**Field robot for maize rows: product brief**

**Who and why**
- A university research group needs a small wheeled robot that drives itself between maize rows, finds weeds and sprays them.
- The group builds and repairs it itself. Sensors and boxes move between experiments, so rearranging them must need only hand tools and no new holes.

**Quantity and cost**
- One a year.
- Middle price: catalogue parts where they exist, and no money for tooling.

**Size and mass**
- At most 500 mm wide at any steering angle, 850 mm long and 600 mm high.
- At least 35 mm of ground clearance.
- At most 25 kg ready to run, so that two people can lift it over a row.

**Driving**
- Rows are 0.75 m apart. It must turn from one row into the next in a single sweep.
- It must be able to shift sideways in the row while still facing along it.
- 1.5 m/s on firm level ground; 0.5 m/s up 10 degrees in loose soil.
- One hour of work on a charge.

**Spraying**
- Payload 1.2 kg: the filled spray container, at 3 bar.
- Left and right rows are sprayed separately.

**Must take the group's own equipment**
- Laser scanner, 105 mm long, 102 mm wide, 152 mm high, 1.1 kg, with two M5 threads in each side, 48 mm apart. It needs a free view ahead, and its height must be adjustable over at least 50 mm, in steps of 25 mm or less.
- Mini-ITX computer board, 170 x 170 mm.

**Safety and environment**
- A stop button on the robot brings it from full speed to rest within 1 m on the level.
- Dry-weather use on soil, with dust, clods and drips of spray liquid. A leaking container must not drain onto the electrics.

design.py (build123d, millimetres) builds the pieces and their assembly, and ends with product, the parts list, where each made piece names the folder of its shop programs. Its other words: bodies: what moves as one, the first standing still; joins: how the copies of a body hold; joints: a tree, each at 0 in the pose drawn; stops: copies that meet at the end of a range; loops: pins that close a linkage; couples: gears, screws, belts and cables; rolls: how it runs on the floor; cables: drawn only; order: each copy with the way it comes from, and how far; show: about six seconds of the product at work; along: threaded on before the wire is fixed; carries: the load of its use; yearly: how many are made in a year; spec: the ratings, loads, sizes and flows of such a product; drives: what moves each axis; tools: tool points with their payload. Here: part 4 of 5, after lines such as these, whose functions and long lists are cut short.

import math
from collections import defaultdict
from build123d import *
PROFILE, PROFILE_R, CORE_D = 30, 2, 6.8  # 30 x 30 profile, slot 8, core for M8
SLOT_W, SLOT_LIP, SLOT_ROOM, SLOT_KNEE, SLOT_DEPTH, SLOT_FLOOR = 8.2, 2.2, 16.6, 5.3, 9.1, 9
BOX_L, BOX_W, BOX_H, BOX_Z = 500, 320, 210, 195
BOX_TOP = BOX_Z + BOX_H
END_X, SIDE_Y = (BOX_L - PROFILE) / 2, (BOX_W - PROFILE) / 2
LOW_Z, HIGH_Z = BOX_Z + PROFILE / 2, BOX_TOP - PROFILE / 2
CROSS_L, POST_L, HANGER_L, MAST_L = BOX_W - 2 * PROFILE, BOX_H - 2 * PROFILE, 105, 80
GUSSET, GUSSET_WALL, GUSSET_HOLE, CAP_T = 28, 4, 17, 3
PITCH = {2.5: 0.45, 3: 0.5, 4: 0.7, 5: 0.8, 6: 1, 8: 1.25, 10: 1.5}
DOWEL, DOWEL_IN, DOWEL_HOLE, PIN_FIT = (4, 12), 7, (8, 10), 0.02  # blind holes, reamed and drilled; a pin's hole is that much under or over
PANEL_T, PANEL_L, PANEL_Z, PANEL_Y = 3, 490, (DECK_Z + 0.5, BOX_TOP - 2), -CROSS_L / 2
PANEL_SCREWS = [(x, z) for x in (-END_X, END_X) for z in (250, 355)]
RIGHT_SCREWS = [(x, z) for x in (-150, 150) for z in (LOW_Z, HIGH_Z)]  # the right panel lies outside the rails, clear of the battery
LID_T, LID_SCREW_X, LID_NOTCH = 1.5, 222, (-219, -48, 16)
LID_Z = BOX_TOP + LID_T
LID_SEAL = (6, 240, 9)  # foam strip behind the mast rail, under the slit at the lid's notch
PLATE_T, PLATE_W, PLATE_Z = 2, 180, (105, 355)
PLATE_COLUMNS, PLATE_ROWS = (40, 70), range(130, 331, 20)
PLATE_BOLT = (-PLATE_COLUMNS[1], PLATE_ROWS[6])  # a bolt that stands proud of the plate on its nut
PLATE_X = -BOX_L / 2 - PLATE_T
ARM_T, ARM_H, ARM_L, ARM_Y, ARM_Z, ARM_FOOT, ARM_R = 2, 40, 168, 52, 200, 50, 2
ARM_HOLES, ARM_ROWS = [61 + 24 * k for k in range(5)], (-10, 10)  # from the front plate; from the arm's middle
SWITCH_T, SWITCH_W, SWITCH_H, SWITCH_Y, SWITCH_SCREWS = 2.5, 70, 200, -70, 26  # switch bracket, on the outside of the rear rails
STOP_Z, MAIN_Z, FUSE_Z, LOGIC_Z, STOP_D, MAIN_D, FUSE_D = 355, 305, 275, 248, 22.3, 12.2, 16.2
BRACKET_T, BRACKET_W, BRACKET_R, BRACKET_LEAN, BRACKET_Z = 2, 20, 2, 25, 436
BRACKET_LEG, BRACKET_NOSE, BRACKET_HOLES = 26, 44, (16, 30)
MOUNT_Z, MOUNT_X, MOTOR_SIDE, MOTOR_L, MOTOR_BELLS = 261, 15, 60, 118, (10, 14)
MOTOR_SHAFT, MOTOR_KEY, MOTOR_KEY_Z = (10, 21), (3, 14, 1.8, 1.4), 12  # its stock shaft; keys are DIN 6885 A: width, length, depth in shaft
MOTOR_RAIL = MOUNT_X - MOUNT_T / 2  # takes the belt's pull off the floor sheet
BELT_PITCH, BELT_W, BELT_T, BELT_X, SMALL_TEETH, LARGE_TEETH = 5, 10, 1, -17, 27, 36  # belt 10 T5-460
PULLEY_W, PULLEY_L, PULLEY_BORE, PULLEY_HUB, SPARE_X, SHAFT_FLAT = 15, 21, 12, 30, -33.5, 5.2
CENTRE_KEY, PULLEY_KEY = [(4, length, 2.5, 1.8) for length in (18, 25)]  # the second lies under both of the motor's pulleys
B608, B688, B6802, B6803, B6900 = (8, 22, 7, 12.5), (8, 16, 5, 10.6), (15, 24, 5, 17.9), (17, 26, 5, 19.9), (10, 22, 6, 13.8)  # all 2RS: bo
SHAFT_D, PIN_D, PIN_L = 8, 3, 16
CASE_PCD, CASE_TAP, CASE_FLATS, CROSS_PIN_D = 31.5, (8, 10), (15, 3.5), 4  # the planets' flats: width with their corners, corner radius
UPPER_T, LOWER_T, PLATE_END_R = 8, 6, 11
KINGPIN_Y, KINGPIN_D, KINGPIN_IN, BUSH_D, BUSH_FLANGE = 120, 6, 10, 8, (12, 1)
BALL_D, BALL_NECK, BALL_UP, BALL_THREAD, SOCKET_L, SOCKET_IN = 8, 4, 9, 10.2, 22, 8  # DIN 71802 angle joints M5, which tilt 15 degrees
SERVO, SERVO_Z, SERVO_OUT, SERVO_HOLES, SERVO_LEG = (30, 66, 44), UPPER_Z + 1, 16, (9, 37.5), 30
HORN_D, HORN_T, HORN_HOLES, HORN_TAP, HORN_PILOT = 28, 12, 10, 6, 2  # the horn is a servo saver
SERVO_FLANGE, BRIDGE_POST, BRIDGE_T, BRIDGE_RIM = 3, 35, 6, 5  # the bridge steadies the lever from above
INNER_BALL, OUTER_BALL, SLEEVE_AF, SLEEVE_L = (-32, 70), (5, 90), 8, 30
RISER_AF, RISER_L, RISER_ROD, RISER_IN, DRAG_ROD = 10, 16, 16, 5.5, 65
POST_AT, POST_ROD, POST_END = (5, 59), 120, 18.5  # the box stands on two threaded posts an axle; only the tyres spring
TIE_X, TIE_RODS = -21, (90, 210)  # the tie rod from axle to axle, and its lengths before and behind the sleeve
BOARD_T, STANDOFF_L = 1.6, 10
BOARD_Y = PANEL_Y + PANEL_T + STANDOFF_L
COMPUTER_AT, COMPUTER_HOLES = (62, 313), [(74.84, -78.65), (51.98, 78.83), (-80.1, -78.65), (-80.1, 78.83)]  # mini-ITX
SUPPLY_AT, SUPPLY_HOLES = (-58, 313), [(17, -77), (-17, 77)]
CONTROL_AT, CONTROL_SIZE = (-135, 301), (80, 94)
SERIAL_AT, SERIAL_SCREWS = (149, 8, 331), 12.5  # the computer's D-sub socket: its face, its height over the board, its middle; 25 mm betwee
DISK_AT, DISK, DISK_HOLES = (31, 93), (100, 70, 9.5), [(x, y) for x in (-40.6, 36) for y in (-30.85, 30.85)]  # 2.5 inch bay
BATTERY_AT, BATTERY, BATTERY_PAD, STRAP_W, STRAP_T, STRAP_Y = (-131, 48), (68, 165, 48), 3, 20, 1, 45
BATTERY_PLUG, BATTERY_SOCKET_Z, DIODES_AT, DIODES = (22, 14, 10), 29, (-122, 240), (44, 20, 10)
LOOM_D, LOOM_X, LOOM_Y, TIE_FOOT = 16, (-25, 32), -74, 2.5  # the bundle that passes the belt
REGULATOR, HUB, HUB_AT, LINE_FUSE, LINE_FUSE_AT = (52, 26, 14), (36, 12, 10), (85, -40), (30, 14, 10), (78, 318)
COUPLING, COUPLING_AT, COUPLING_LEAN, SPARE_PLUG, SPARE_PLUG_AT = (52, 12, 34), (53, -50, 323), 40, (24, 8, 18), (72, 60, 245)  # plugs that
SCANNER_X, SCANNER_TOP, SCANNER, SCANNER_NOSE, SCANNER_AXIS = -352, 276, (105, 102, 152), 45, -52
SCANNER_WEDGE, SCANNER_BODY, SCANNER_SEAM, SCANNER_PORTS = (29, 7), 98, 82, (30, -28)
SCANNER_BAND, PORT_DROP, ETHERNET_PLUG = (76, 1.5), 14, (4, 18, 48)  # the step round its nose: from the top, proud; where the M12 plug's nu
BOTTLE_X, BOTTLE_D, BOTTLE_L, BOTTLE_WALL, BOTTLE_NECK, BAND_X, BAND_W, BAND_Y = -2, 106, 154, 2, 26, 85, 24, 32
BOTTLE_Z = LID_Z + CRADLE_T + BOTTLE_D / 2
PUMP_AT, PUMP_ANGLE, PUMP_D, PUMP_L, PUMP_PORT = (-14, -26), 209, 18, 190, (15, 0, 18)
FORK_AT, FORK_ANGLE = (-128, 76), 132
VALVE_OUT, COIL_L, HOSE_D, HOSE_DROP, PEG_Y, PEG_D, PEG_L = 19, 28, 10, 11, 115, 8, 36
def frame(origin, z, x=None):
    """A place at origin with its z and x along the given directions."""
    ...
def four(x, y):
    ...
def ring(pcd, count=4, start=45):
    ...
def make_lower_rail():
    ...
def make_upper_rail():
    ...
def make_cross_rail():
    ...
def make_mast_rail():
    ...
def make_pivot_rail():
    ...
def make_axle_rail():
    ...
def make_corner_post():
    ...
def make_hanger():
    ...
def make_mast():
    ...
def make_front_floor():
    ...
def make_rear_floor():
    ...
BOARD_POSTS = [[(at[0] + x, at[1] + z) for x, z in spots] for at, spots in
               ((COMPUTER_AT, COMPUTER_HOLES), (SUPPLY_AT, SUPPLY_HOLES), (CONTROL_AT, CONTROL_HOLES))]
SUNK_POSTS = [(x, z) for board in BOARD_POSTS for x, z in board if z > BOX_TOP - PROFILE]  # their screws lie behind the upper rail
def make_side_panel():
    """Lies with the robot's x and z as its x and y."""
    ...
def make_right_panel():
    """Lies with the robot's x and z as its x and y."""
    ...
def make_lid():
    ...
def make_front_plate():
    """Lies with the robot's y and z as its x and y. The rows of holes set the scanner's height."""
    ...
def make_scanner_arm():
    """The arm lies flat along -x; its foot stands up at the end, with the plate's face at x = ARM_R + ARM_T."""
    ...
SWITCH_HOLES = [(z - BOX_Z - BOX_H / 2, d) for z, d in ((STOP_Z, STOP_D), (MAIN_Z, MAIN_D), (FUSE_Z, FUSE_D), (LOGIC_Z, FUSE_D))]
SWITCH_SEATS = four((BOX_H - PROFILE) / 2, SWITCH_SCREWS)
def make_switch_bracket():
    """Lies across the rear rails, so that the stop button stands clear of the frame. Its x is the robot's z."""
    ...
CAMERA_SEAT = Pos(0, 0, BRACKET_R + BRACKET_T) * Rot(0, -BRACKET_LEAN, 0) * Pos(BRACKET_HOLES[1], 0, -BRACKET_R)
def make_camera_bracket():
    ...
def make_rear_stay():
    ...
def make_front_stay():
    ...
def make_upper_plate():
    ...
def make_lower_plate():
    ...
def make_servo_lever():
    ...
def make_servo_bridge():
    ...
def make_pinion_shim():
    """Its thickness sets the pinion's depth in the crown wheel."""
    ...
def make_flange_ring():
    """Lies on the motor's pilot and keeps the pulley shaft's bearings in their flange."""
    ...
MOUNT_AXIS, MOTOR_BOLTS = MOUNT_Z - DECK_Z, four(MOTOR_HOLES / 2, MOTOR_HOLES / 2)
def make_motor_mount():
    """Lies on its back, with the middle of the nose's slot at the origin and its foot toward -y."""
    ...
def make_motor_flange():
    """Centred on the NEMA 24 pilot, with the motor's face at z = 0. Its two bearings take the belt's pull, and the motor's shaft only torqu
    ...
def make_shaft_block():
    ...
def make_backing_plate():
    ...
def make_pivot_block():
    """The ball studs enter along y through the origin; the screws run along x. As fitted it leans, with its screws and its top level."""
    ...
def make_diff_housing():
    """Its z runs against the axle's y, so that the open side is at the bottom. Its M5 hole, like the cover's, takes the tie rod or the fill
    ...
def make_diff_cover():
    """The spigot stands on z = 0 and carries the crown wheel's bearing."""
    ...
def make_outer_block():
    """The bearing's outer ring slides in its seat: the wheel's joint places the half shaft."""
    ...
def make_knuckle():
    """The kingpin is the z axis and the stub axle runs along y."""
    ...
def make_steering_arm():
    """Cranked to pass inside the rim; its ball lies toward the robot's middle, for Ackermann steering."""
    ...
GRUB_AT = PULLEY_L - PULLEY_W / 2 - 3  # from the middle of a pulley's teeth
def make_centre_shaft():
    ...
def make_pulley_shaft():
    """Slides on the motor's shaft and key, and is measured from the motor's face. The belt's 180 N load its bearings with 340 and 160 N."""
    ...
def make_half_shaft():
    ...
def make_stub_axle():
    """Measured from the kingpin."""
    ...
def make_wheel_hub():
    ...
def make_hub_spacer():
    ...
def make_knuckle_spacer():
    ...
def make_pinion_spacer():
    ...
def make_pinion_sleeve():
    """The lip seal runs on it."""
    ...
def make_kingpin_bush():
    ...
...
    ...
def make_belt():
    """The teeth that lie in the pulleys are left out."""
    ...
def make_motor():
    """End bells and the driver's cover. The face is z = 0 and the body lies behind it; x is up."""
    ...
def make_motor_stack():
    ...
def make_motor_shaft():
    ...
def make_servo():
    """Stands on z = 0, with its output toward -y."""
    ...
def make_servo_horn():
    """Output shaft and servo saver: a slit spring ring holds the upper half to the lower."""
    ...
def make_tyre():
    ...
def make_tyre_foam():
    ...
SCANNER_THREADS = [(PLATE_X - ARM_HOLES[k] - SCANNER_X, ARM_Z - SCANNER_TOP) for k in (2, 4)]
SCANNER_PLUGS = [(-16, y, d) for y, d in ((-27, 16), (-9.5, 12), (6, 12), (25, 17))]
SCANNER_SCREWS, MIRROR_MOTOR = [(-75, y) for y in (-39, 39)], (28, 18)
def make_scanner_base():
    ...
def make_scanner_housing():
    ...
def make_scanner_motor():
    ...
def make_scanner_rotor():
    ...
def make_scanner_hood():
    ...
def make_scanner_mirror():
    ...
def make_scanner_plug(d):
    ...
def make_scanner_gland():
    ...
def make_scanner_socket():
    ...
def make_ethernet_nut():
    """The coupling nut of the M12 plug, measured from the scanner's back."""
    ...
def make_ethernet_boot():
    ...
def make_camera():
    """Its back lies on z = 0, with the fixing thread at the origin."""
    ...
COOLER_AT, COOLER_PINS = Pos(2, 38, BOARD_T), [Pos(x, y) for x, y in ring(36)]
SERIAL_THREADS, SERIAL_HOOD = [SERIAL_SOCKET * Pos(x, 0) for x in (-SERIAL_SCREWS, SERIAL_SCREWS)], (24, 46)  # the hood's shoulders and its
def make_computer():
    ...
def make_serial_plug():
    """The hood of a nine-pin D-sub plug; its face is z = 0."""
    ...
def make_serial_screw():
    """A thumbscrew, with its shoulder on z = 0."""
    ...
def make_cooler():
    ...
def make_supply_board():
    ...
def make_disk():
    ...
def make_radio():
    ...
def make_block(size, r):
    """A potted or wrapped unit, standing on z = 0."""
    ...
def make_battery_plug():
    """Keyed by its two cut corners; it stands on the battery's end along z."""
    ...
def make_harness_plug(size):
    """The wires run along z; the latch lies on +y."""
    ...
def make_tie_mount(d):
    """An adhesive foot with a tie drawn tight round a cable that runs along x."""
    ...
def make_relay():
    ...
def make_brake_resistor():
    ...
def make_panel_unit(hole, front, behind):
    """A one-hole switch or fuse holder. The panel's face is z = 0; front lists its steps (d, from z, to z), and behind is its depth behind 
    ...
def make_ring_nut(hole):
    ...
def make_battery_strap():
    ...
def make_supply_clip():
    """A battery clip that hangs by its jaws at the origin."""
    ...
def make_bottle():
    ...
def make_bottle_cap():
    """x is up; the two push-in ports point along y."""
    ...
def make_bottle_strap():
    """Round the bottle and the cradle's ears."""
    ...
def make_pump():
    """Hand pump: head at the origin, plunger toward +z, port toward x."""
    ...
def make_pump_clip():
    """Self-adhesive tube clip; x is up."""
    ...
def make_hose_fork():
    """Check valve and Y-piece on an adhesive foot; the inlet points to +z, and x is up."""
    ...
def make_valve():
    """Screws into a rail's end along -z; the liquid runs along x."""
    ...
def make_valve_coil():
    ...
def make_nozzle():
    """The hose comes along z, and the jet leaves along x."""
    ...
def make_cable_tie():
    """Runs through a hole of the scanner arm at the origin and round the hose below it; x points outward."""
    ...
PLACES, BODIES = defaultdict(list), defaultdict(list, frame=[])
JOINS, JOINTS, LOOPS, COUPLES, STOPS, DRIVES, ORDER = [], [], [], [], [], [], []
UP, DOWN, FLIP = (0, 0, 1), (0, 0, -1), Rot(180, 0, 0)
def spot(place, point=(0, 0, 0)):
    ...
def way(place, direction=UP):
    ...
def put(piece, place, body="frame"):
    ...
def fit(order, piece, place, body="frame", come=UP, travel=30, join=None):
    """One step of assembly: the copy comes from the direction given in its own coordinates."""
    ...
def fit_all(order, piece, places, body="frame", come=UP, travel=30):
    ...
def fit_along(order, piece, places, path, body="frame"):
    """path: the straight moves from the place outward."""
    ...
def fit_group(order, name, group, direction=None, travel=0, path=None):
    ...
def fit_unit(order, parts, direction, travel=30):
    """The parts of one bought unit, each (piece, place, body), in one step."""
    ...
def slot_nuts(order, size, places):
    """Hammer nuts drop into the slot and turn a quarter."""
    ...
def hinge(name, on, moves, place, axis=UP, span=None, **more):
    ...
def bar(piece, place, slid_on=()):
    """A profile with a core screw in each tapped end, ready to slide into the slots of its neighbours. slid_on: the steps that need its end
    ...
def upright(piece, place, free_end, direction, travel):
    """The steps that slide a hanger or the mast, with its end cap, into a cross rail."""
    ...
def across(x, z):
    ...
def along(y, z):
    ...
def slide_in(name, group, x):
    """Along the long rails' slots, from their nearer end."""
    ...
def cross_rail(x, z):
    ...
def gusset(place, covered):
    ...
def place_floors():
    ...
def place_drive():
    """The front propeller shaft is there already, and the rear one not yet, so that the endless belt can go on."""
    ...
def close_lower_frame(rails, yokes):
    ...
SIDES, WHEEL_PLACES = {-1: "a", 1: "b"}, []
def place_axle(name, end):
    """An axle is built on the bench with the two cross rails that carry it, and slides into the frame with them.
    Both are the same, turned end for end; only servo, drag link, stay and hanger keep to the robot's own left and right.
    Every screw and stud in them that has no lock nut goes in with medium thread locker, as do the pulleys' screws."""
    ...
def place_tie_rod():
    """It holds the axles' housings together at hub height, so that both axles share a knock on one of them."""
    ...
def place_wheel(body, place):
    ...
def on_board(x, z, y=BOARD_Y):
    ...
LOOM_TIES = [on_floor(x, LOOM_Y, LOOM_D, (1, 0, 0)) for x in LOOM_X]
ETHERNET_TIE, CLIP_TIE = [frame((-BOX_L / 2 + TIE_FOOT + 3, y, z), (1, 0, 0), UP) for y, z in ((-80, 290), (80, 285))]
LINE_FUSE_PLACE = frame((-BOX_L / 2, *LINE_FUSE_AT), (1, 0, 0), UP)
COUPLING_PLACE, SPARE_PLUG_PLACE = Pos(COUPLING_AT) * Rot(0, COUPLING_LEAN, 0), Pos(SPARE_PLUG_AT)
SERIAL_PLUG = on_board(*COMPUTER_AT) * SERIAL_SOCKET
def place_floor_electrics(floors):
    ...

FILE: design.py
def place_panel():
    group, spots = [], [at for board in BOARD_POSTS for at in board]
    posts = [on_board(*at, PANEL_Y + PANEL_T) for at in spots]
    panel = fit(group, "Side panel", frame((0, PANEL_Y + PANEL_T, 0), (0, -1, 0), (1, 0, 0)))
    fit_all(group, "Board standoff", posts)
    fit_all(group, "Button screw M3x6", [on_board(*at, PANEL_Y) * FLIP for at in spots if at not in SUNK_POSTS])
    fit_all(group, "Sunk screw M3x8", [on_board(*at, PANEL_Y) * FLIP for at in SUNK_POSTS])
    fit_unit(group, [("Computer", on_board(*COMPUTER_AT)), ("Cooler", on_board(*COMPUTER_AT) * COOLER_AT)], (0, 1, 0))
    JOINS.append(["Cooler-1", "Computer-1", "press"])  # four spreading push pins
    fit(group, "Supply board", on_board(*SUPPLY_AT))
    fit(group, "Controller", on_board(*CONTROL_AT))
    fit(group, "Supply diodes", on_board(*DIODES_AT, PANEL_Y + PANEL_T), join=(panel, "glue"))
    fit_all(group, "Button screw M3x6", [post * Pos(0, 0, STANDOFF_L + BOARD_T) for post in posts], travel=10)
    seats = [frame((x, PANEL_Y, z), (0, 1, 0), UP) for x, z in PANEL_SCREWS]
    slot_nuts(ORDER, 5, seats)
    fit_group(ORDER, "panel", group, path=[[0, 0, 5], [0, 4, 0], [0, 0, 200]])
    fit_all(ORDER, "Button screw M5x10", [seat * Pos(0, 0, PANEL_T) for seat in seats])
    fit(ORDER, "Serial plug", SERIAL_PLUG, travel=15)
    fit_all(ORDER, "Serial screw", [SERIAL_PLUG * Pos(x, 0, SERIAL_HOOD[0]) for x in (-SERIAL_SCREWS, SERIAL_SCREWS)])
    fit(ORDER, "Harness plug", COUPLING_PLACE)
    fit(ORDER, "Spare plug", SPARE_PLUG_PLACE)


def place_upper_frame():
    rails = fit_all(ORDER, "Upper rail", [along(y, HIGH_Z) for y in (-SIDE_Y, SIDE_Y)], travel=BOX_L + 10)
    mast = upright("Mast", Pos(-END_X, 0, BOX_TOP + MAST_L / 2), 1, (0, 1, 0), CROSS_L / 2 + 25)
    slide_in(*bar("Mast rail", across(-END_X, HIGH_Z), mast), -END_X)
    cross_rail(END_X, HIGH_Z)
    for x, y in four(END_X - PROFILE / 2, SIDE_Y):
        gusset(frame((x, y, BOX_TOP - PROFILE), DOWN, (-x, 0, 0)), x < 0 and y < 0)
    gusset(frame((-END_X, -PROFILE / 2, BOX_TOP), UP, (0, -1, 0)), True)
    fit(ORDER, "Lid seal", Pos((PROFILE + LID_SEAL[0]) / 2 - END_X, 0, BOX_TOP - LID_SEAL[2]), come=(1, 0, 0), join=("Mast rail-1", "glue"))
    for rail, y in zip(rails, (-SIDE_Y, SIDE_Y)):
        fit(ORDER, "End cap", frame((BOX_L / 2, y, HIGH_Z), (1, 0, 0), UP), join=(rail, "press"))
        front = frame((-BOX_L / 2, y, HIGH_Z), (-1, 0, 0), UP)
        fit(ORDER, "Valve cap", front)
        fit_unit(ORDER, [("Valve", front * Pos(0, 0, CAP_T)), ("Valve coil", front * Pos(0, 0, CAP_T + VALVE_OUT + 9))], (-1, 0, 0), 20)
        fit(ORDER, "Thin nut M8", front * Pos(0, 0, CAP_T + VALVE_OUT + 9 + COIL_L), travel=10)


SCANNER_PLACE = Pos(SCANNER_X, 0, SCANNER_TOP)
SUPPLY_PORT, ETHERNET_PORT = [SCANNER_PLACE * frame((0, y, -PORT_DROP), (1, 0, 0)) for y in SCANNER_PORTS]
SWITCHES = frame((BOX_L / 2, SWITCH_Y, BOX_Z + BOX_H / 2), (1, 0, 0), UP)
CAMERA = frame((-BOX_L / 2, 0, BRACKET_Z), (-1, 0, 0), UP)
CLIPS = [frame((-BOX_L / 2 - x, PEG_Y, HIGH_Z), (1, 0, 0), (0, 1, 0)) for x in (11.5, 27.5)]


def place_front():
    def on_plate(y, z, lift=0):
        return frame((-BOX_L / 2 - lift, y, z), (-1, 0, 0), (0, 1, 0))

    inner, outer = [[side * y for side in (-1, 1)] for y in PLATE_COLUMNS]
    slot_nuts(ORDER, 5, [on_plate(y, LOW_Z) for y in inner + outer])
    plate = fit(ORDER, "Front plate", frame((PLATE_X, 0, 0), (1, 0, 0), (0, 1, 0)), come=DOWN)
    fit_all(ORDER, "Button screw M5x10", [on_plate(y, LOW_Z, PLATE_T) for y in outer])
    for piece, place in (("Cable grip", ETHERNET_TIE), ("Cable grip", CLIP_TIE), ("Line fuse", LINE_FUSE_PLACE)):
        fit(ORDER, piece, place, join=(plate, "glue"))
    fit(ORDER, "Nut M5", on_plate(*PLATE_BOLT, PLATE_T))
    fit(ORDER, "Hex bolt M5x20", on_plate(*PLATE_BOLT, PLATE_T + NUTS[5][1]))
    fit_along(ORDER, "Lock nut M5", [on_plate(*PLATE_BOLT) * FLIP], [[45, 0, 0], [0, 0, BOX_H]])
    flanks = [frame((PLATE_X - ARM_R - ARM_T, side * (ARM_Y + ARM_T), ARM_Z), (0, -side, 0), (1, 0, 0)) for side in (-1, 1)]
    arms = fit_all(ORDER, "Scanner arm", flanks, come=(-1, 0, 0))
    fit_all(ORDER, "Button screw M5x12", [on_plate(y, ARM_Z + z, PLATE_T + ARM_T) for y in inner for z in ARM_ROWS])
    fit_all(ORDER, "Lock nut M5", [on_plate(y, ARM_Z + ARM_ROWS[0]) * FLIP for y in inner], travel=10)

    axis = SCANNER_PLACE * Pos(SCANNER_AXIS, 0, -SCANNER_BODY)
    group, parts = [], [("Scanner housing", SCANNER_PLACE), ("Scanner base", SCANNER_PLACE)]
    parts += [("Scanner plug" if d > 14 else "Scanner small plug", SCANNER_PLACE * Pos(x, y, -3)) for x, y, d in SCANNER_PLUGS]
    parts += [("Scanner screw", SCANNER_PLACE * Pos(x, y, -3)) for x, y in SCANNER_SCREWS]
    parts += [("Scanner gland", SUPPLY_PORT), ("Scanner socket", ETHERNET_PORT)]
    housing = fit_unit(group, parts, UP)[0]
    motor = fit_unit(group, [("Scanner motor", axis), ("Scanner rotor", axis, "scanner mirror")], DOWN)
    JOINS.append([motor[0], housing, "glue"])
    fit(group, "Scanner mirror", axis, "scanner mirror", DOWN, join=(motor[1], "glue"))
    fit(group, "Scanner hood", axis, come=DOWN, travel=45, join=(housing, "glue"))
    fit_group(ORDER, "scanner", group, (-1, 0, 0), 90)
    fit_unit(ORDER, [("Ethernet nut", ETHERNET_PORT), ("Ethernet boot", ETHERNET_PORT)], way(ETHERNET_PORT), 15)
    hinge("scanner mirror", "frame", "scanner mirror", axis)
    DRIVES.append({"joint": "scanner mirror", "by": motor, "rated": 0.01, "peak": 0.02, "speed": 18000})
    for side, arm in zip((-1, 1), arms):
        seats = [SCANNER_PLACE * frame((x, side * SCANNER[1] / 2, z), (0, side, 0), UP) for x, z in SCANNER_THREADS]
        fit_all(ORDER, "Washer M5", seats, come=(-1, 0, 0))
        fit_all(ORDER, "Pan screw M5x10", [seat * Pos(0, 0, WASHERS[5][2] + ARM_T) for seat in seats])
        nozzle = fit(ORDER, "Nozzle", frame((PLATE_X - ARM_HOLES[3], side * (ARM_Y + ARM_T + HOSE_D / 2), ARM_Z - HOSE_DROP), (-1, 0, 0), (0, side, 0)), come=(0, 0, 1), travel=60)
        ties = [put("Cable tie", frame((PLATE_X - ARM_HOLES[k], side * ARM_Y, ARM_Z), (side, 0, 0), (0, side, 0))) for k in (0, 1, 3)]
        ORDER.append({"put": ties, "in_place": "tied"})
        JOINS.extend([[tie, arm, "tie"] for tie in ties] + [[ties[-1], nozzle, "tie"]])

    group = []
    fit(group, "Camera bracket", CAMERA)
    fit(group, "Camera", CAMERA * CAMERA_SEAT)
    fit(group, "Button screw M4x8", CAMERA * CAMERA_SEAT * Pos(0, 0, -BRACKET_T) * FLIP)
    foot = CAMERA * Pos(-BRACKET_HOLES[0], 0, 0)
    slot_nuts(ORDER, 5, [foot])
    fit_group(ORDER, "camera", group, (-1, 0, 0), 30)
    fit(ORDER, "Button screw M5x10", foot * Pos(0, 0, BRACKET_T))

    foot = on_plate(PEG_Y, HIGH_Z)
    slot_nuts(ORDER, 4, [foot])
    fit(ORDER, "Threaded rod M4x16", foot * Pos(0, 0, 8))
    peg = fit(ORDER, "Clip peg", foot)
    for clip in CLIPS:
        fit(ORDER, "Supply clip", clip, come=DOWN, travel=40, join=(peg, "clamp"))


def place_switches():
    group = []
    fit(group, "Switch bracket", SWITCHES)
    for piece, (x, _) in zip(("Stop button", "Main switch", "Fuse holder", "Fuse holder"), SWITCH_HOLES):
        fit(group, piece, SWITCHES * Pos(x, 0, SWITCH_T), travel=50)
        fit(group, piece + " nut", SWITCHES * Pos(x, 0, -3), come=DOWN, travel=50)
    seats = [SWITCHES * frame((x, y, 0), UP, (0, 1, 0)) for x, y in SWITCH_SEATS]
    slot_nuts(ORDER, 5, seats)
    fit_group(ORDER, "switches", group, (1, 0, 0), 80)
    fit_all(ORDER, "Button screw M5x10", [seat * Pos(0, 0, SWITCH_T) for seat in seats])


def place_right_panel():
    seats = [frame((x, BOX_W / 2, z), (0, 1, 0)) for x, z in RIGHT_SCREWS]
    slot_nuts(ORDER, 5, seats)
    fit(ORDER, "Right panel", frame((0, BOX_W / 2 + PANEL_T, 0), (0, -1, 0), (1, 0, 0)), come=DOWN)
    fit_all(ORDER, "Button screw M5x10", [seat * Pos(0, 0, PANEL_T) for seat in seats])


def lying(at, height, angle):
    return frame((*at, LID_Z + height), (math.cos(math.radians(angle)), math.sin(math.radians(angle)), 0), UP)


BOTTLE = frame((BOTTLE_X, 0, BOTTLE_Z), (1, 0, 0), UP)
PUMP, FORK = lying(PUMP_AT, PUMP_D / 2 + 2.5, PUMP_ANGLE), lying(FORK_AT, 8, FORK_ANGLE)


def place_lid():
    group = []
    lid = fit(group, "Lid", Pos(0, 0, BOX_TOP))
    cradle = fit(group, "Bottle cradle", Pos(0, 0, LID_Z), join=(lid, "glue"))
    bottle = fit_unit(group, [("Bottle", BOTTLE), ("Bottle cap", BOTTLE)], UP)[0]
    strap = put("Bottle strap", frame((BAND_X, 0, BOTTLE_Z), (1, 0, 0), (0, 1, 0)))
    group.append({"put": [strap], "in_place": "threaded"})
    JOINS.extend([strap, mate, "tie"] for mate in (bottle, cradle))
    clip = fit(group, "Pump clip", PUMP * Pos(0, 0, 35), come=(1, 0, 0), join=(lid, "glue"))
    fit(group, "Pump", PUMP, come=(1, 0, 0), join=(clip, "snap"))
    fit(group, "Hose fork", FORK, come=(1, 0, 0), join=(lid, "glue"))
    seats = [Pos(x, y, BOX_TOP) for x, y in four(LID_SCREW_X, SIDE_Y)]
    slot_nuts(ORDER, 4, seats)
    fit_group(ORDER, "lid", group, UP, 100)
    fit_all(ORDER, "Cap screw M4x10", [seat * Pos(0, 0, LID_T) for seat in seats])
    return bottle


LOWER_RAILS = fit_all(ORDER, "Lower rail", [along(y, LOW_Z) for y in (-SIDE_Y, SIDE_Y)])
cross_rail(MOTOR_RAIL, LOW_Z)
FRONT_YOKE = place_axle("front", -1)
cross_rail(-END_X, LOW_Z)
FLOORS = place_floors()
place_drive()
REAR_YOKE = place_axle("rear", 1)
close_lower_frame(LOWER_RAILS, (FRONT_YOKE, REAR_YOKE))
place_tie_rod()
place_floor_electrics(FLOORS)
place_panel()
place_upper_frame()
place_front()
place_switches()
place_right_panel()
WHEELS = [place_wheel(*wheel) for wheel in WHEEL_PLACES]
TANK = place_lid()


def copies(piece, shape):
    return [shape.moved(place) for place in PLACES[piece]]


if __name__ == "__main__":
    assembly = Compound(children=[
        *copies("Lower rail", make_lower_rail()),  # Lower rail
        *copies("Upper rail", make_upper_rail()),  # Upper rail
        *copies("Cross rail", make_cross_rail()),  # Cross rail
        *copies("Mast rail", make_mast_rail()),  # Mast rail
        *copies("Pivot rail", make_pivot_rail()),  # Pivot rail
        *copies("Axle rail", make_axle_rail()),  # Axle rail
        *copies("Corner post", make_corner_post()),  # Corner post
        *copies("Hanger", make_hanger()),  # Hanger
        *copies("Mast", make_mast()),  # Mast
        *copies("Front floor", make_front_floor()),  # Front floor
        *copies("Rear floor", make_rear_floor()),  # Rear floor
        *copies("Side panel", make_side_panel()),  # Side panel
        *copies("Right panel", make_right_panel()),  # Right panel
        *copies("Lid", make_lid()),  # Lid
        *copies("Switch bracket", make_switch_bracket()),  # Switch bracket
        *copies("Front plate", make_front_plate()),  # Front plate
        *copies("Scanner arm", make_scanner_arm()),  # Scanner arm
        *copies("Camera bracket", make_camera_bracket()),  # Camera bracket
        *copies("Front stay", make_front_stay()),  # Front stay
        *copies("Rear stay", make_rear_stay()),  # Rear stay
        *copies("Upper plate", make_upper_plate()),  # Upper plate
        *copies("Lower plate", make_lower_plate()),  # Lower plate
        *copies("Servo lever", make_servo_lever()),  # Servo lever
        *copies("Servo bridge", make_servo_bridge()),  # Servo bridge
        *copies("Pinion shim", make_pinion_shim()),  # Pinion shim
        *copies("Motor mount", make_motor_mount()),  # Motor mount
        *copies("Shaft block", make_shaft_block()),  # Shaft block
        *copies("Pivot block", make_pivot_block()),  # Pivot block
        *copies("Diff housing", make_diff_housing()),  # Diff housing
        *copies("Diff cover", make_diff_cover()),  # Diff cover
        *copies("Outer block", make_outer_block()),  # Outer block
        *copies("Knuckle", make_knuckle()),  # Knuckle
        *copies("Steering arm", make_steering_arm()),  # Steering arm
        *copies("Centre shaft", make_centre_shaft()),  # Centre shaft
        *copies("Half shaft", make_half_shaft()),  # Half shaft
        *copies("Stub axle", make_stub_axle()),  # Stub axle
        *copies("Wheel hub", make_wheel_hub()),  # Wheel hub
        *copies("Hub spacer", make_hub_spacer()),  # Hub spacer
        *copies("Knuckle spacer", make_knuckle_spacer()),  # Knuckle spacer
        *copies("Pinion spacer", make_pinion_spacer()),  # Pinion spacer
        *copies("Pinion sleeve", make_pinion_sleeve()),  # Pinion sleeve
        *copies("Kingpin bush", make_kingpin_bush()),  # Kingpin bush
        *copies("Diff case", make_diff_case()),  # Diff case
        *copies("Pinion cartridge", make_pinion_cartridge()),  # Pinion cartridge
        *copies("Link sleeve", make_link_sleeve()),  # Link sleeve
        *copies("Track rod", make_track_rod()),  # Track rod
        *copies("Drop post", make_drop_post()),  # Drop post
        *copies("Clip peg", make_clip_peg()),  # Clip peg
        *copies("Backing plate", make_backing_plate()),  # Backing plate
        *copies("Rim", make_rim()),  # Rim
        *copies("Controller", make_controller()),  # Controller
        *copies("Motor flange", make_motor_flange()),  # Motor flange

        *copies("Flange ring", make_flange_ring()),  # Flange ring
        *copies("Pulley shaft", make_pulley_shaft()),  # Pulley shaft
        *copies("Ball riser", make_ball_riser()),  # Ball riser
        *copies("Bottle cradle", make_bottle_cradle()),  # Bottle cradle
        *copies("Belt hood", make_belt_hood()),  # Belt hood
        *copies("Core screw", make_button_screw(8, 20)),  # Core screw
        *copies("Button screw M6x12", make_button_screw(6, 12)),  # Button screw M6x12
        *copies("Button screw M6x45", make_button_screw(6, 45)),  # Button screw M6x45
        *copies("Button screw M5x10", make_button_screw(5, 10)),  # Button screw M5x10
        *copies("Button screw M5x12", make_button_screw(5, 12)),  # Button screw M5x12
        *copies("Button screw M5x16", make_button_screw(5, 16)),  # Button screw M5x16
        *copies("Button screw M4x8", make_button_screw(4, 8)),  # Button screw M4x8
        *copies("Button screw M4x10", make_button_screw(4, 10)),  # Button screw M4x10
        *copies("Button screw M3x6", make_button_screw(3, 6)),  # Button screw M3x6
        *copies("Pan screw M5x10", make_pan_screw(5, 10)),  # Pan screw M5x10
        *copies("Cap screw M5x20", make_cap_screw(5, 20)),  # Cap screw M5x20
        *copies("Cap screw M4x10", make_cap_screw(4, 10)),  # Cap screw M4x10
        *copies("Cap screw M3x10", make_cap_screw(3, 10)),  # Cap screw M3x10
        *copies("Cap screw M2.5x10", make_cap_screw(2.5, 10)),  # Cap screw M2.5x10
        *copies("Sunk screw M4x16", make_sunk_screw(4, 16)),  # Sunk screw M4x16
        *copies("Sunk screw M4x14", make_sunk_screw(4, 14)),  # Sunk screw M4x14
        *copies("Sunk screw M3x8", make_sunk_screw(3, 8)),  # Sunk screw M3x8
        *copies("Sunk screw M3x6", make_sunk_screw(3, 6)),  # Sunk screw M3x6
        *copies("Hex bolt M6x16", make_hex_bolt(6, 16)),  # Hex bolt M6x16
        *copies("Hex bolt M5x20", make_hex_bolt(5, 20)),  # Hex bolt M5x20
        *copies("Filler plug", make_cap_screw(5, 8)),  # Filler plug
        *copies("Sealing washer", make_washer(5)),  # Sealing washer
        *copies("Set screw M4x8", make_set_screw(4, 8)),  # Set screw M4x8
        *copies("Upper kingpin", make_kingpin(KINGPIN_IN + UPPER_T)),  # Upper kingpin
        *copies("Lower kingpin", make_kingpin(KINGPIN_IN + LOWER_T)),  # Lower kingpin
        *copies("Dowel", make_pin(*DOWEL)),  # Dowel
        *copies("Stop pin", make_pin(*DOWEL)),  # Stop pin
        *copies("Lever pin", make_pin(KINGPIN_D, 18)),  # Lever pin
        *copies("Key", make_key(CENTRE_KEY)),  # Key
        *copies("Pulley key", make_key(PULLEY_KEY)),  # Pulley key
        *copies("Motor key", make_key(MOTOR_KEY)),  # Motor key
        *copies("Thin nut M8", make_nut(8, 4)),  # Thin nut M8
        *copies("Nut M8", make_nut(8)),  # Nut M8
        *copies("Nut M6", make_nut(6)),  # Nut M6
        *copies("Nut M5", make_nut(5)),  # Nut M5
        *copies("Thin nut M5", make_nut(5, 2.5)),  # Thin nut M5
        *copies("Lock nut M5", make_nut(5, collar=1.5)),  # Lock nut M5
        *copies("Wheel nut", make_nut(10, collar=3)),  # Wheel nut
        *copies("Washer M5", make_washer(5)),  # Washer M5
        *copies("Washer M6", make_washer(6)),  # Washer M6
        *copies("Washer M8", make_washer(8)),  # Washer M8
        *copies("Washer M10", make_washer(10)),  # Washer M10
        *copies("Side gear washer", make_washer("side gear")),  # Side gear washer
        *copies("Planet washer", make_washer("planet")),  # Planet washer
        *copies("Pulley washer", make_washer("pulley")),  # Pulley washer
        *copies("Bearing shim", make_washer("shim")),  # Bearing shim
        *copies("Spring post", make_threaded_rod(8, POST_ROD)),  # Spring post
        *copies("Threaded rod M5x16", make_threaded_rod(5, RISER_ROD)),  # Threaded rod M5x16
        *copies("Threaded rod M5x35", make_threaded_rod(5, 35)),  # Threaded rod M5x35
        *copies("Threaded rod M5x50", make_threaded_rod(5, 50)),  # Threaded rod M5x50
        *copies("Threaded rod M5x65", make_threaded_rod(5, DRAG_ROD)),  # Threaded rod M5x65
        *copies("Threaded rod M5x90", make_threaded_rod(5, TIE_RODS[0])),  # Threaded rod M5x90
        *copies("Threaded rod M5x210", make_threaded_rod(5, TIE_RODS[1])),  # Threaded rod M5x210
        *copies("Threaded rod M4x16", make_threaded_rod(4, 16)),  # Threaded rod M4x16
        *copies("Cross pin", make_spring_pin(PIN_D, PIN_L)),  # Cross pin
        *copies("Planet pin", make_pin(CROSS_PIN_D, 35)),  # Planet pin
        *copies("Bearing 608 inner", make_inner_ring(B608)),  # Bearing 608 inner
        *copies("Bearing 608 outer", make_outer_ring(B608)),  # Bearing 608 outer
        *copies("Bearing 688 inner", make_inner_ring(B688)),  # Bearing 688 inner
        *copies("Bearing 688 outer", make_outer_ring(B688)),  # Bearing 688 outer
        *copies("Bearing 6802 inner", make_inner_ring(B6802)),  # Bearing 6802 inner
        *copies("Bearing 6802 outer", make_outer_ring(B6802)),  # Bearing 6802 outer
        *copies("Bearing 6803 inner", make_inner_ring(B6803)),  # Bearing 6803 inner
        *copies("Bearing 6803 outer", make_outer_ring(B6803)),  # Bearing 6803 outer
        *copies("Bearing 6900 inner", make_inner_ring(B6900)),  # Bearing 6900 inner
        *copies("Bearing 6900 outer", make_outer_ring(B6900)),  # Bearing 6900 outer
        *copies("Journal bush", make_journal_bush()),  # Journal bush
        *copies("Lip seal", make_lip_seal()),  # Lip seal
        *copies("Cover O-ring", make_o_ring(53)),  # Cover O-ring
        *copies("Cartridge O-ring", make_o_ring(25)),  # Cartridge O-ring
        *copies("Slot nut M4", make_slot_nut(4)),  # Slot nut M4
        *copies("Slot nut M5", make_slot_nut(5)),  # Slot nut M5
        *copies("Slot nut M6", make_slot_nut(6)),  # Slot nut M6
        *copies("Sliding nut M8", make_sliding_nut()),  # Sliding nut M8
        *copies("End cap", make_end_cap()),  # End cap
        *copies("Valve cap", make_end_cap(holed=True)),  # Valve cap
        *copies("Gusset", make_gusset()),  # Gusset
        *copies("Gusset cover", make_gusset_cover()),  # Gusset cover
        *copies("Board standoff", make_standoff(3, 5.5, STANDOFF_L)),  # Board standoff
        *copies("Servo leg", make_standoff(4, 7, SERVO_LEG)),  # Servo leg
        *copies("Bridge post", make_standoff(4, 7, BRIDGE_POST, 8)),  # Bridge post
        *copies("Ball stud", make_ball_stud()),  # Ball stud
        *copies("Ball socket", make_ball_socket()),  # Ball socket
        *copies("Wheel yoke", make_yoke()),  # Wheel yoke
        *copies("Wheel cross", make_cross()),  # Wheel cross
        *copies("Prop yoke", make_yoke()),  # Prop yoke
        *copies("Prop cross", make_cross()),  # Prop cross
        *copies("Prop sleeve", make_prop_sleeve()),  # Prop sleeve
        *copies("Prop spline", make_prop_spline()),  # Prop spline
        *copies("Crown wheel", make_crown_wheel()),  # Crown wheel
        *copies("Pinion", make_pinion()),  # Pinion
        *copies("Side gear", make_side_gear()),  # Side gear
        *copies("Planet gear", make_planet_gear()),  # Planet gear
        *copies("Large pulley", make_pulley(LARGE_TEETH)),  # Large pulley
        *copies("Small motor pulley", make_small_motor_pulley()),  # Small motor pulley
        *copies("Large motor pulley", make_large_motor_pulley()),  # Large motor pulley
        *copies("Belt", make_belt()),  # Belt
        *copies("Motor", make_motor()),  # Motor
        *copies("Motor stack", make_motor_stack()),  # Motor stack
        *copies("Motor shaft", make_motor_shaft()),  # Motor shaft
        *copies("Servo", make_servo()),  # Servo
        *copies("Servo horn", make_servo_horn()),  # Servo horn
        *copies("Tyre", make_tyre()),  # Tyre
        *copies("Tyre foam", make_tyre_foam()),  # Tyre foam
        *copies("Scanner housing", make_scanner_housing()),  # Scanner housing
        *copies("Scanner base", make_scanner_base()),  # Scanner base
        *copies("Scanner hood", make_scanner_hood()),  # Scanner hood
        *copies("Scanner motor", make_scanner_motor()),  # Scanner motor
        *copies("Scanner rotor", make_scanner_rotor()),  # Scanner rotor
        *copies("Scanner mirror", make_scanner_mirror()),  # Scanner mirror
        *copies("Scanner plug", make_scanner_plug(16)),  # Scanner plug
        *copies("Scanner small plug", make_scanner_plug(12)),  # Scanner small plug
        *copies("Scanner screw", make_scanner_plug(7)),  # Scanner screw
        *copies("Scanner gland", make_scanner_gland()),  # Scanner gland
        *copies("Scanner socket", make_scanner_socket()),  # Scanner socket
        *copies("Ethernet nut", make_ethernet_nut()),  # Ethernet nut
        *copies("Ethernet boot", make_ethernet_boot()),  # Ethernet boot
        *copies("Camera", make_camera()),  # Camera
        *copies("Computer", make_computer()),  # Computer
        *copies("Cooler", make_cooler()),  # Cooler
        *copies("Serial plug", make_serial_plug()),  # Serial plug
        *copies("Serial screw", make_serial_screw()),  # Serial screw
        *copies("Supply board", make_supply_board()),  # Supply board
        *copies("Disk", make_disk()),  # Disk
        *copies("Radio stick", make_radio()),  # Radio stick
        *copies("Battery", make_block(BATTERY, 3)),  # Battery
        *copies("Battery plug", make_battery_plug()),  # Battery plug
        *copies("Battery pad", make_block((*BATTERY[:2], BATTERY_PAD), 1)),  # Battery pad
        *copies("Battery strap", make_battery_strap()),  # Battery strap
        *copies("Servo regulator", make_block(REGULATOR, 2)),  # Servo regulator
        *copies("Servo hub", make_block(HUB, 1)),  # Servo hub
        *copies("Supply diodes", make_block(DIODES, 1.5)),  # Supply diodes
        *copies("Line fuse", make_block(LINE_FUSE, 1.5)),  # Line fuse
        *copies("Harness plug", make_harness_plug(COUPLING)),  # Harness plug
        *copies("Spare plug", make_harness_plug(SPARE_PLUG)),  # Spare plug
        *copies("Relay", make_relay()),  # Relay
        *copies("Brake resistor", make_brake_resistor()),  # Brake resistor
        *copies("Stop button", make_panel_unit(STOP_D, [(29, 0, 9), (22, 9, 15), (38, 15, 26)], 42)),  # Stop button
        *copies("Stop button nut", make_ring_nut(STOP_D)),  # Stop button nut
        *copies("Main switch", make_panel_unit(MAIN_D, [(17, 0, 3), (11, 3, 9), (5, 9, 24)], 32)),  # Main switch
        *copies("Main switch nut", make_ring_nut(MAIN_D)),  # Main switch nut
        *copies("Fuse holder", make_panel_unit(FUSE_D, [(20, 0, 3), (15, 3, 14)], 40)),  # Fuse holder
        *copies("Fuse holder nut", make_ring_nut(FUSE_D)),  # Fuse holder nut
        *copies("Supply clip", make_supply_clip()),  # Supply clip
        *copies("Bottle", make_bottle()),  # Bottle
        *copies("Bottle cap", make_bottle_cap()),  # Bottle cap
        *copies("Bottle strap", make_bottle_strap()),  # Bottle strap
        *copies("Lid seal", make_block(LID_SEAL, 0.5)),  # Lid seal
        *copies("Pump", make_pump()),  # Pump
        *copies("Pump clip", make_pump_clip()),  # Pump clip
        *copies("Hose fork", make_hose_fork()),  # Hose fork
        *copies("Valve", make_valve()),  # Valve
        *copies("Valve coil", make_valve_coil()),  # Valve coil
        *copies("Nozzle", make_nozzle()),  # Nozzle
        *copies("Lead tie", make_tie_mount(3)),  # Lead tie
        *copies("Cable grip", make_tie_mount(6)),  # Cable grip
        *copies("Loom tie", make_tie_mount(LOOM_D)),  # Loom tie
        *copies("Cable tie", make_cable_tie()),  # Cable tie
    ])

PROFILE_ALLOY, ALLOY, SHEET = "aluminium 6063-T6", "aluminium 6061-T6", "aluminium 5052-H32"
STEEL, STAINLESS, TOUGH = "mild steel S235", "stainless steel 303", "alloy steel 42CrMo4"
SILVER, GREY, BLACK, LID_PAINT = "anodised aluminium", "#5a626b paint", "black plastic", "#f4ea25 paint"
MOTOR_UNIT = "closed-loop stepper motor NEMA 24, 24 V 4.2 A, 4 N m holding, 2 N m at 400 rpm, 0.7 at 1000, keyed shaft 10 x 21, with encoder and RS-485 driver"
SERVO_UNIT = "large steering servo 6 V 4 A, 2.5 N m running, 4 N m at stall, with potentiometer and a sprung servo saver that gives at 4.5 N m"
SCANNER_UNIT = "2D laser scanner, 270 degrees, 50 Hz, 11 to 30 V 10 W, Ethernet"
MIRROR_UNIT = "brushless motor 3 W, built into the scanner"
BALL_JOINT = "steel angle ball joint DIN 71802 CS 8, M5, with retaining clip"
ETHERNET_LEAD, SERIAL_LEAD = "moulded M12 plug of the Ethernet lead", "D-sub plug, 9 pins, with hood and thumbscrews"
CARDAN, PROP_SHAFT = "cardan joint DIN 808, 16 x 40, bore 8", "telescopic cardan shaft 16 x 80, bore 8"
TYRE = "model monster-truck tyre 150 x 85 with foam insert"
COMPUTER, BOTTLE_UNIT = "mini-ITX computer board 35 W with cooler and fan", "pressure bottle 1.1 l, 3 bar, with two-port cap and relief valve"
VALVE = "solenoid water valve 12 V 4 W, normally shut, with 8 mm hose barbs"
TIE_MOUNT = "self-adhesive mount with cable tie"
PACK = "lithium-polymer battery 22.2 V 8 Ah with protection board, thermistor and keyed plug"


def threads(is_male, d, z0, z1, places, pitch):
    return [{"male": is_male, "d": d, "pitch": pitch or PITCH[d], "from": spot(p, (0, 0, z0)), "to": spot(p, (0, 0, z1))} for p in places or [Pos()]]


def male(d, z0, z1, *places, pitch=None):
    return threads(True, d, z0, z1, places, pitch)


def female(d, z0, z1, *places, pitch=None):
    return threads(False, d, z0, z1, places, pitch)


def made(material, finish, planned_threads=()):
    return {"material": material, "finish": finish, **({"threads": planned_threads} if planned_threads else {})}


def plated(name):
    return {"bought": name, "finish": "zinc steel"}


def unit(name, finish, material, grams, tapped_holes=()):
    return {"bought": name, "finish": finish, "material": material, "grams": grams, **({"threads": tapped_holes} if tapped_holes else {})}


def sealed(size, clearance="normal"):
    return {"bought": f"BEARING {size}", "version": f"2RS, sealed on both sides, {clearance} clearance"}


GRUB_THREAD = female(4, PULLEY_HUB / 2, PULLEY_BORE / 2, frame((0, 0, GRUB_AT), (1, 0, 0)))
PIECES = {
    "Lower rail": made(PROFILE_ALLOY, SILVER),
    "Upper rail": made(PROFILE_ALLOY, SILVER),
    "Cross rail": made(PROFILE_ALLOY, SILVER),
    "Mast rail": made(PROFILE_ALLOY, SILVER),
    "Pivot rail": made(PROFILE_ALLOY, SILVER),
    "Axle rail": made(PROFILE_ALLOY, SILVER),
    "Corner post": made(PROFILE_ALLOY, SILVER),
    "Hanger": made(PROFILE_ALLOY, SILVER),
    "Mast": made(PROFILE_ALLOY, SILVER),
    "Front floor": made(SHEET, GREY),
    "Rear floor": made(SHEET, GREY),
    "Side panel": made("ABS", "#5a626b plastic"),
    "Right panel": made("ABS", "#5a626b plastic"),
    "Lid": made(SHEET, LID_PAINT),
    "Switch bracket": made(SHEET, GREY),
    "Front plate": made(STEEL, "zinc steel"),
    "Scanner arm": made(STEEL, "zinc steel"),
    "Camera bracket": made(STEEL, "zinc steel"),
    "Front stay": made(STEEL, "zinc steel"),
    "Rear stay": made(STEEL, "zinc steel"),
    "Upper plate": made(ALLOY, "aluminium"),
    "Lower plate": made(ALLOY, "aluminium"),
    "Servo lever": made(ALLOY, "aluminium"),
    "Servo bridge": made(ALLOY, "aluminium"),
    "Pinion shim": made("stainless steel 304", "stainless steel"),
    "Motor mount": made(ALLOY, "aluminium"),
    "Shaft block": made(ALLOY, "aluminium"),
    "Pivot block": made(ALLOY, "aluminium"),
    "Diff housing": made(ALLOY, "aluminium"),
    "Diff cover": made(ALLOY, "aluminium"),
    "Outer block": made(ALLOY, "aluminium"),
    "Knuckle": made(ALLOY, "aluminium"),
    "Steering arm": made(ALLOY, "aluminium"),
    "Centre shaft": made("steel C45", "blackened steel"),
    "Half shaft": made("steel C45", "blackened steel"),
    "Stub axle": made("steel C45", "zinc steel"),
    "Wheel hub": made(ALLOY, "aluminium"),
    "Hub spacer": made(STAINLESS, "stainless steel"),
    "Knuckle spacer": made(ALLOY, "aluminium"),
    "Pinion spacer": made(STAINLESS, "stainless steel"),
    "Pinion sleeve": made(STAINLESS, "stainless steel"),
    "Kingpin bush": made("phosphor bronze", "bronze"),
    "Diff case": made("aluminium 7075-T6", "aluminium"),
    "Pinion cartridge": made(ALLOY, "aluminium"),
    "Link sleeve": made(STAINLESS, "stainless steel", female(5, -SLEEVE_L / 2, SLEEVE_L / 2)),
    "Track rod": made(TOUGH, "zinc steel"),
    "Drop post": made(STAINLESS, "stainless steel"),
    "Clip peg": made("acetal (POM)", BLACK, female(4, 0, PEG_TAP[0])),
    "Backing plate": made(ALLOY, "aluminium"),
    "Rim": made("PA12", "#5a5c61 paint"),
    "Controller": made("FR4", "green"),
    "Motor flange": made(ALLOY, "aluminium"),
    "Flange ring": made("stainless steel 304", "stainless steel"),
    "Pulley shaft": made("steel C45", "blackened steel"),
    "Ball riser": made(STAINLESS, "stainless steel", female(5, 0, RISER_L)),
    "Bottle cradle": made("PA12", LID_PAINT),
    "Belt hood": made("PA12", BLACK),
    "Core screw": plated("ISO7380 M8x20"),
    "Button screw M6x12": plated("ISO7380 M6x12"),
    "Button screw M6x45": plated("ISO7380 M6x45"),
    "Button screw M5x10": plated("ISO7380 M5x10"),
    "Button screw M5x12": plated("ISO7380 M5x12"),
    "Button screw M5x16": plated("ISO7380 M5x16"),
    "Button screw M4x8": plated("ISO7380 M4x8"),
    "Button screw M4x10": plated("ISO7380 M4x10"),
    "Button screw M3x6": plated("ISO7380 M3x6"),
    "Pan screw M5x10": plated("ISO7045 M5x10"),
    "Cap screw M5x20": plated("ISO4762 M5x20"),
    "Cap screw M4x10": plated("ISO4762 M4x10"),
    "Cap screw M3x10": plated("ISO4762 M3x10"),
    "Cap screw M2.5x10": plated("ISO4762 M2.5x10"),
    "Sunk screw M4x16": plated("ISO10642 M4x16"),
    "Sunk screw M4x14": plated("ISO10642 M4x14"),
    "Sunk screw M3x8": plated("ISO10642 M3x8"),
    "Sunk screw M3x6": plated("ISO10642 M3x6"),
    "Hex bolt M6x16": plated("ISO4017 M6x16"),
    "Hex bolt M5x20": plated("ISO4017 M5x20"),
    "Filler plug": plated("ISO4762 M5x8"),
    "Sealing washer": {"bought": "NYLON M5"},
    "Set screw M4x8": {"bought": "ISO4026 M4x8"},
    "Upper kingpin": unit("hardened dowel pin with pulling thread, ISO 8735 6 m6 x 18", "steel", "hardened steel", 3.5),
    "Lower kingpin": unit("hardened dowel pin with pulling thread, ISO 8735 6 m6 x 16", "steel", "hardened steel", 3),
    "Dowel": {"bought": "ISO2338 4x12"},
    "Stop pin": {"bought": "ISO2338 4x12"},
    "Lever pin": {"bought": "ISO2338 6x18"},
    "Key": unit("parallel key DIN 6885 A 4 x 4 x 18", "steel", "steel", 2),
    "Pulley key": unit("parallel key DIN 6885 A 4 x 4 x 25", "steel", "steel", 3),
    "Motor key": unit("parallel key DIN 6885 A 3 x 3 x 14", "steel", "steel", 1),
    "Thin nut M8": {"bought": "ISO4035 M8"},
    "Nut M8": plated("ISO4032 M8"),
    "Nut M6": plated("ISO4032 M6"),
    "Nut M5": plated("ISO4032 M5"),
    "Thin nut M5": {"bought": "ISO4035 M5"},
    "Lock nut M5": {"bought": "ISO7040 M5"},
    "Wheel nut": {"bought": "ISO7040 M10"},
    "Washer M5": {"bought": "ISO7089 M5"},
    "Washer M6": {"bought": "ISO7089 M6"},
    "Washer M8": {"bought": "ISO7089 M8"},
    "Washer M10": {"bought": "ISO7089 M10"},
    "Side gear washer": unit("hardened shim washer DIN 988 12 x 18 x 0.3", "steel", "hardened steel", 0.3),
    "Planet washer": unit("hardened shim washer DIN 988 4 x 8 x 0.3", "steel", "hardened steel", 0.1),
    "Pulley washer": unit("large washer 4.3 x 15 x 1.2", "zinc steel", "steel", 1.5),
    "Bearing shim": unit("shim ring 15 x 17.5, from a set of 0.1 to 1 mm", "steel", "steel", 0.2),
    "Spring post": plated(f"ROD M8x{POST_ROD}"),
    "Threaded rod M5x16": {"bought": "ROD M5x16"},
    "Threaded rod M5x35": {"bought": "ROD M5x35"},
    "Threaded rod M5x50": {"bought": "ROD M5x50"},
    "Threaded rod M5x65": {"bought": "ROD M5x65"},
    "Threaded rod M5x90": {"bought": "ROD M5x90"},
    "Threaded rod M5x210": {"bought": "ROD M5x210", "finish": "blackened steel"},
    "Threaded rod M4x16": {"bought": "ROD M4x16"},
    "Cross pin": unit("slotted spring pin ISO 8752 3 x 16", "blackened steel", "spring steel", 0.5),
    "Planet pin": unit("hardened dowel pin 4 m6 x 35", "steel", "steel", 3.5),
    "Bearing 608 inner": sealed(608, "C3"),
    "Bearing 608 outer": sealed(608, "C3"),
    "Bearing 688 inner": sealed(688),
    "Bearing 688 outer": sealed(688),
    "Bearing 6802 inner": sealed(6802),
    "Bearing 6802 outer": sealed(6802),
    "Bearing 6803 inner": sealed(6803),
    "Bearing 6803 outer": sealed(6803),
    "Bearing 6900 inner": sealed(6900, "C3"),
    "Bearing 6900 outer": sealed(6900, "C3"),
    "Journal bush": unit("sintered bronze bush 8 x 10 x 8", "bronze", "bronze", 1.6),
    "Lip seal": unit("radial shaft seal 10 x 22 x 4, NBR", "black rubber", "rubber NBR", 2),
    "Cover O-ring": {"bought": "ORING 53x1.5", "material": "rubber NBR"},
    "Cartridge O-ring": {"bought": "ORING 25x1.5", "material": "rubber NBR"},
    "Slot nut M4": unit("hammer nut M4 for slot 8", "zinc steel", "steel", 4, female(4, -0.5, -7.2)),
    "Slot nut M5": unit("hammer nut M5 for slot 8", "zinc steel", "steel", 4, female(5, -0.5, -7.2)),
    "Slot nut M6": unit("hammer nut M6 for slot 8", "zinc steel", "steel", 4, female(6, -0.5, -7.2)),
    "Sliding nut M8": unit("sliding nut M8 for slot 8", "zinc steel", "steel", 10, female(8, -SLOT_LIP, -7.8)),
    "End cap": unit("profile end cap 30 x 30", BLACK, "PA6", 3),
    "Valve cap": unit("profile end cap 30 x 30 with centre hole", BLACK, "PA6", 3),
    "Gusset": unit("die-cast profile bracket 30 x 30", "aluminium", "aluminium", 21),
    "Gusset cover": unit("cover for profile bracket 30 x 30", BLACK, "PA6", 3),
    "Board standoff": unit("hexagon spacer M3 x 10", "brass", "brass", 2, female(3, 0, STANDOFF_L)),
    "Servo leg": unit("hexagon spacer M4 x 30, female-female", "zinc steel", "steel", 8, female(4, 0, SERVO_LEG)),
    "Bridge post": unit("hexagon spacer M4 x 35, male-female", "zinc steel", "steel", 11, male(4, 0, -8) + female(4, BRIDGE_POST, BRIDGE_POST - 8.5)),
    "Ball stud": unit(BALL_JOINT, "zinc steel", "steel", 5, male(5, -BALL_UP, -BALL_UP - BALL_THREAD)),
    "Ball socket": unit(BALL_JOINT, "zinc steel", "steel", 9, female(5, 0, -BALL_THREAD, frame((SOCKET_L, 0, 0), (1, 0, 0)))),
    "Wheel yoke": unit(CARDAN, "blackened steel", "steel", 14),
    "Wheel cross": unit(CARDAN, "brass", "steel", 4),
    "Prop yoke": unit(PROP_SHAFT, "blackened steel", "steel", 14),
    "Prop cross": unit(PROP_SHAFT, "brass", "steel", 4),
    "Prop sleeve": unit(PROP_SHAFT, "blackened steel", "steel", 19),
    "Prop spline": unit(PROP_SHAFT, "blackened steel", "steel", 15),
    "Crown wheel": unit("hardened crown wheel for model differentials, module 1.25, 43 teeth", "blackened steel", "steel", 80),
    "Pinion": unit("hardened bevel pinion with shaft, module 1.25, 13 teeth", "blackened steel", "steel", 23),
    "Side gear": unit("sintered and hardened differential side gear with pilot, module 1, 20 teeth", "steel", "steel", 8),
    "Planet gear": unit("sintered and hardened differential planet gear, module 1, 12 teeth", "steel", "steel", 3),
    "Large pulley": unit("flanged pulley 21 T5 36, bore 12 with keyway", "aluminium", "aluminium", 105, GRUB_THREAD),
    "Small motor pulley": unit("flanged pulley T5 27 with short hub, 16.5 long, bore 12 with keyway", "aluminium", "aluminium", 52),
    "Large motor pulley": unit("flanged pulley 21 T5 36, stepped bore 12 and 19 with keyway", "aluminium", "aluminium", 101),
    "Belt": unit("polyurethane toothed belt 10 T5-460 with steel cords", "#8f9478 rubber", "rubber", 12),
    "Motor": unit(MOTOR_UNIT, "aluminium", "aluminium", 350, female(5, 0, -MOTOR_BELLS[0], *[Pos(x, y) for x, y in MOTOR_BOLTS])),
    "Motor stack": unit(MOTOR_UNIT, "#2b2c30 paint", "steel", 1100),
    "Motor shaft": unit(MOTOR_UNIT, "steel", "steel", 30),
    "Servo": unit(SERVO_UNIT, "#34353a plastic", "PA6", 160),
    "Servo horn": unit(SERVO_UNIT, "aluminium", "aluminium", 26, female(3, 1 + HORN_T, 1 + HORN_T - HORN_TAP, *[Pos(x, y) for x, y in ring(2 * HORN_HOLES)])),
    "Tyre": unit(TYRE, "black rubber", "rubber", 210),
    "Tyre foam": unit(TYRE, "dark grey foam", "foam", 30),
    "Scanner housing": unit(SCANNER_UNIT, "#2f86d2 paint", "aluminium", 650, female(5, 0, -9, *[frame((x, side * SCANNER[1] / 2, z), (0, side, 0)) for x, z in SCANNER_THREADS for side in (-1, 1)])),
    "Scanner base": unit(SCANNER_UNIT, "#26272b paint", "aluminium", 240),
    "Scanner hood": unit(SCANNER_UNIT, "#0c0c0e plastic", "PC", 80),
    "Scanner motor": unit(MIRROR_UNIT, "steel", "steel", 40),
    "Scanner rotor": unit(MIRROR_UNIT, "steel", "steel", 18),
    "Scanner mirror": unit("45 degree turning mirror of the scanner", "chrome", "aluminium", 28),
    "Scanner plug": unit(SCANNER_UNIT, "chrome", "brass", 4),
    "Scanner small plug": unit(SCANNER_UNIT, "chrome", "brass", 2),
    "Scanner screw": unit(SCANNER_UNIT, "chrome", "steel", 1),
    "Scanner gland": unit(SCANNER_UNIT, "chrome", "brass", 18),
    "Scanner socket": unit(SCANNER_UNIT, "chrome", "brass", 9, male(12, 3, 13, pitch=1)),
    "Ethernet nut": unit(ETHERNET_LEAD, "chrome", "brass", 7, female(12, ETHERNET_PLUG[0], 13, pitch=1)),
    "Ethernet boot": unit(ETHERNET_LEAD, BLACK, "PVC", 5),
    "Camera": unit("USB webcam 5 V 2 W", "#18181a plastic", "ABS", 45, female(4, 0, 8)),
    "Computer": unit(COMPUTER, "#1f4a34 plastic", "FR4", 430, female(3, 0, -6, *SERIAL_THREADS)),
    "Cooler": unit(COMPUTER, "aluminium", "aluminium", 180),
    "Serial plug": unit(SERIAL_LEAD, "#b9b7bd plastic", "ABS", 16),
    "Serial screw": unit(SERIAL_LEAD, "#b9b7bd plastic", "steel", 2, male(3, -SERIAL_HOOD[0], -SERIAL_HOOD[0] - 5)),
    "Supply board": unit("DC-DC ATX supply, 6 to 30 V in, 160 W", "#1c3a2c plastic", "FR4", 130),
    "Disk": unit("2.5 inch SATA disk 5 V 3 W", "#202024 paint", "aluminium", 105, female(3, 0, 5, *[Pos(x, y) for x, y in DISK_HOLES])),
    "Radio stick": unit("USB radio stick 5 V 2 W on a dock with hook-and-loop tape", "#101012 plastic", "ABS", 50),
    "Battery": unit(PACK, "#27407a plastic", "PVC", 1150),
    "Battery plug": unit(PACK, "#e6c619 plastic", "PA6", 8),
    "Battery pad": unit("self-adhesive foam pad", "dark grey foam", "foam", 4),
    "Battery strap": unit("hook-and-loop strap 20 mm", "black fabric", "fabric", 6),
    "Servo regulator": unit("potted step-down regulator, 24 V to 6 V 10 A, on hook-and-loop tape", BLACK, "ABS", 40),
    "Servo hub": unit("servo hub 6 V 10 A: supply and two pulse inputs to two keyed three-pin sockets, on hook-and-loop tape", BLACK, "ABS", 8),
    "Supply diodes": unit("potted pair of ideal diodes 30 V 10 A, adhesive back", BLACK, "ABS", 14),
    "Line fuse": unit("blade fuse holder with lid and 7.5 A fuse, adhesive back", BLACK, "PA6", 8),
    "Harness plug": unit("ATX plug and socket, 20 pins", "white plastic", "PA6", 14),
    "Spare plug": unit("drive supply plug, 4 pins", "white plastic", "PA6", 3),
    "Relay": unit("changeover relay, coil 12 V 0.15 A, contacts 24 V 30 A, with socket and diode", BLACK, "PA6", 55),
    "Brake resistor": unit("aluminium-clad resistor 8.2 ohm 50 W", "aluminium", "aluminium", 45),
    "Stop button": unit("latching stop button 24 V 6 A, 22 mm", "#c0281e plastic", "PA6", 45, male(STOP_D - 0.2, -SWITCH_T, -12, pitch=1)),
    "Stop button nut": unit("ring nut M22 x 1", BLACK, "PA6", 2, female(STOP_D - 0.2, 0, 3, pitch=1)),
    "Main switch": unit("two-pole toggle switch 24 V 20 A, 12 mm", "chrome", "brass", 25, male(MAIN_D - 0.2, -SWITCH_T, -12, pitch=1)),
    "Main switch nut": unit("ring nut M12 x 1", "chrome", "brass", 2, female(MAIN_D - 0.2, 0, 3, pitch=1)),
    "Fuse holder": unit("panel fuse holder 16 mm with fuse, 15 A main or 7.5 A logic", BLACK, "bakelite", 18, male(FUSE_D - 0.2, -SWITCH_T, -12, pitch=1)),
    "Fuse holder nut": unit("ring nut M16 x 1", BLACK, "PA6", 1, female(FUSE_D - 0.2, 0, 3, pitch=1)),
    "Supply clip": unit("insulated battery clip 30 A", "#c4202a plastic", "PVC", 38),
    "Bottle": unit(BOTTLE_UNIT, "#2fd65a plastic", "HDPE", 110, male(BOTTLE_NECK, -16, -2, pitch=3)),
    "Bottle cap": unit(BOTTLE_UNIT, "#55585e plastic", "PP", 14, female(BOTTLE_NECK, -2, -16, pitch=3)),
    "Bottle strap": unit("hook-and-loop strap 24 mm", "white fabric", "fabric", 8),
    "Lid seal": unit("self-adhesive closed-cell foam strip 9 x 6", "dark grey foam", "foam", 1),
    "Pump": unit("hand air pump 3 bar with check valve", "#222224 plastic", "PP", 45),
    "Pump clip": unit("self-adhesive tube clip 18 mm", BLACK, "PA6", 3),
    "Hose fork": unit("check valve with Y-piece and adhesive foot", "#8be08f plastic", "PA6", 9),
    "Valve": unit(VALVE, "brass", "brass", 75, male(8, 0, -CAP_T - 8) + male(8, VALVE_OUT + COIL_L + 14, VALVE_OUT + COIL_L + 8)),
    "Valve coil": unit(VALVE, "#2a2a2e plastic", "PA6", 55),
    "Nozzle": unit("flat-fan spray nozzle 0.4 l/min on a 90 degree elbow with 8 mm hose barb", "stainless steel", "stainless steel", 12),
    "Lead tie": unit(TIE_MOUNT, "white plastic", "PA6", 1),
    "Cable grip": unit(TIE_MOUNT + " as cord grip", "white plastic", "PA6", 1),
    "Loom tie": unit(TIE_MOUNT + ", long", "white plastic", "PA6", 1),
    "Cable tie": unit("cable tie 3 mm", "white plastic", "PA6", 0.3),
}
for piece_name, entry in PIECES.items():
    if "bought" not in entry:
        entry["folder"] = piece_name.lower().replace(" ", "_")

REAR, FRONT, RIGHT, LEFT = (1, 0, 0), (-1, 0, 0), (0, 1, 0), (0, -1, 0)
RED, DARK, YELLOW, ORANGE, GREEN = "#c4202a plastic", "black rubber", "#e6c619 plastic", "#e8701a plastic", "#2fbf4f plastic"
PLUG_Y = BOARD_Y + BOARD_T + 7


def cable(d, finish, leaves, points, arrives, shift=(0, 0, 0)):
    """Runs smoothly through the points; leaves and arrives are its directions at the ends. A point of six numbers has its own direction."""
    p = [Vector(point[:3]) + Vector(shift) for point in points]
    ways = [Vector(leaves)] + [(b - a) / math.sqrt((b - a).length) + (c - b) / math.sqrt((c - b).length) for a, b, c in zip(p, p[1:], p[2:])] + [Vector(arrives)]
    ways = [Vector(point[3:]) if point[3:] else to for point, to in zip(points, ways)]
    return {"d": d, "finish": finish, "through": [["frame", [round(v, 2) for v in at], [round(v, 3) for v in to.normalized()]] for at, to in zip(p, ways)]}


def tied(ties, y=0, z=0, sense=1):
    """The straight run through a row of tie mounts."""
    return [(*spot(tie, (x, y, z)), *way(tie, (sense, 0, 0))) for tie, x in ((ties[0], -5), (ties[-1], 5))][::sense]


def loom(k, sense=1):
    """Lane k of the bundle beside the belt: nine round the rim, and two in the middle."""
    return tied(LOOM_TIES, *(ring(LOOM_D - 4.2, 9, 0) + ring(3.4, 2, 0))[k], sense)
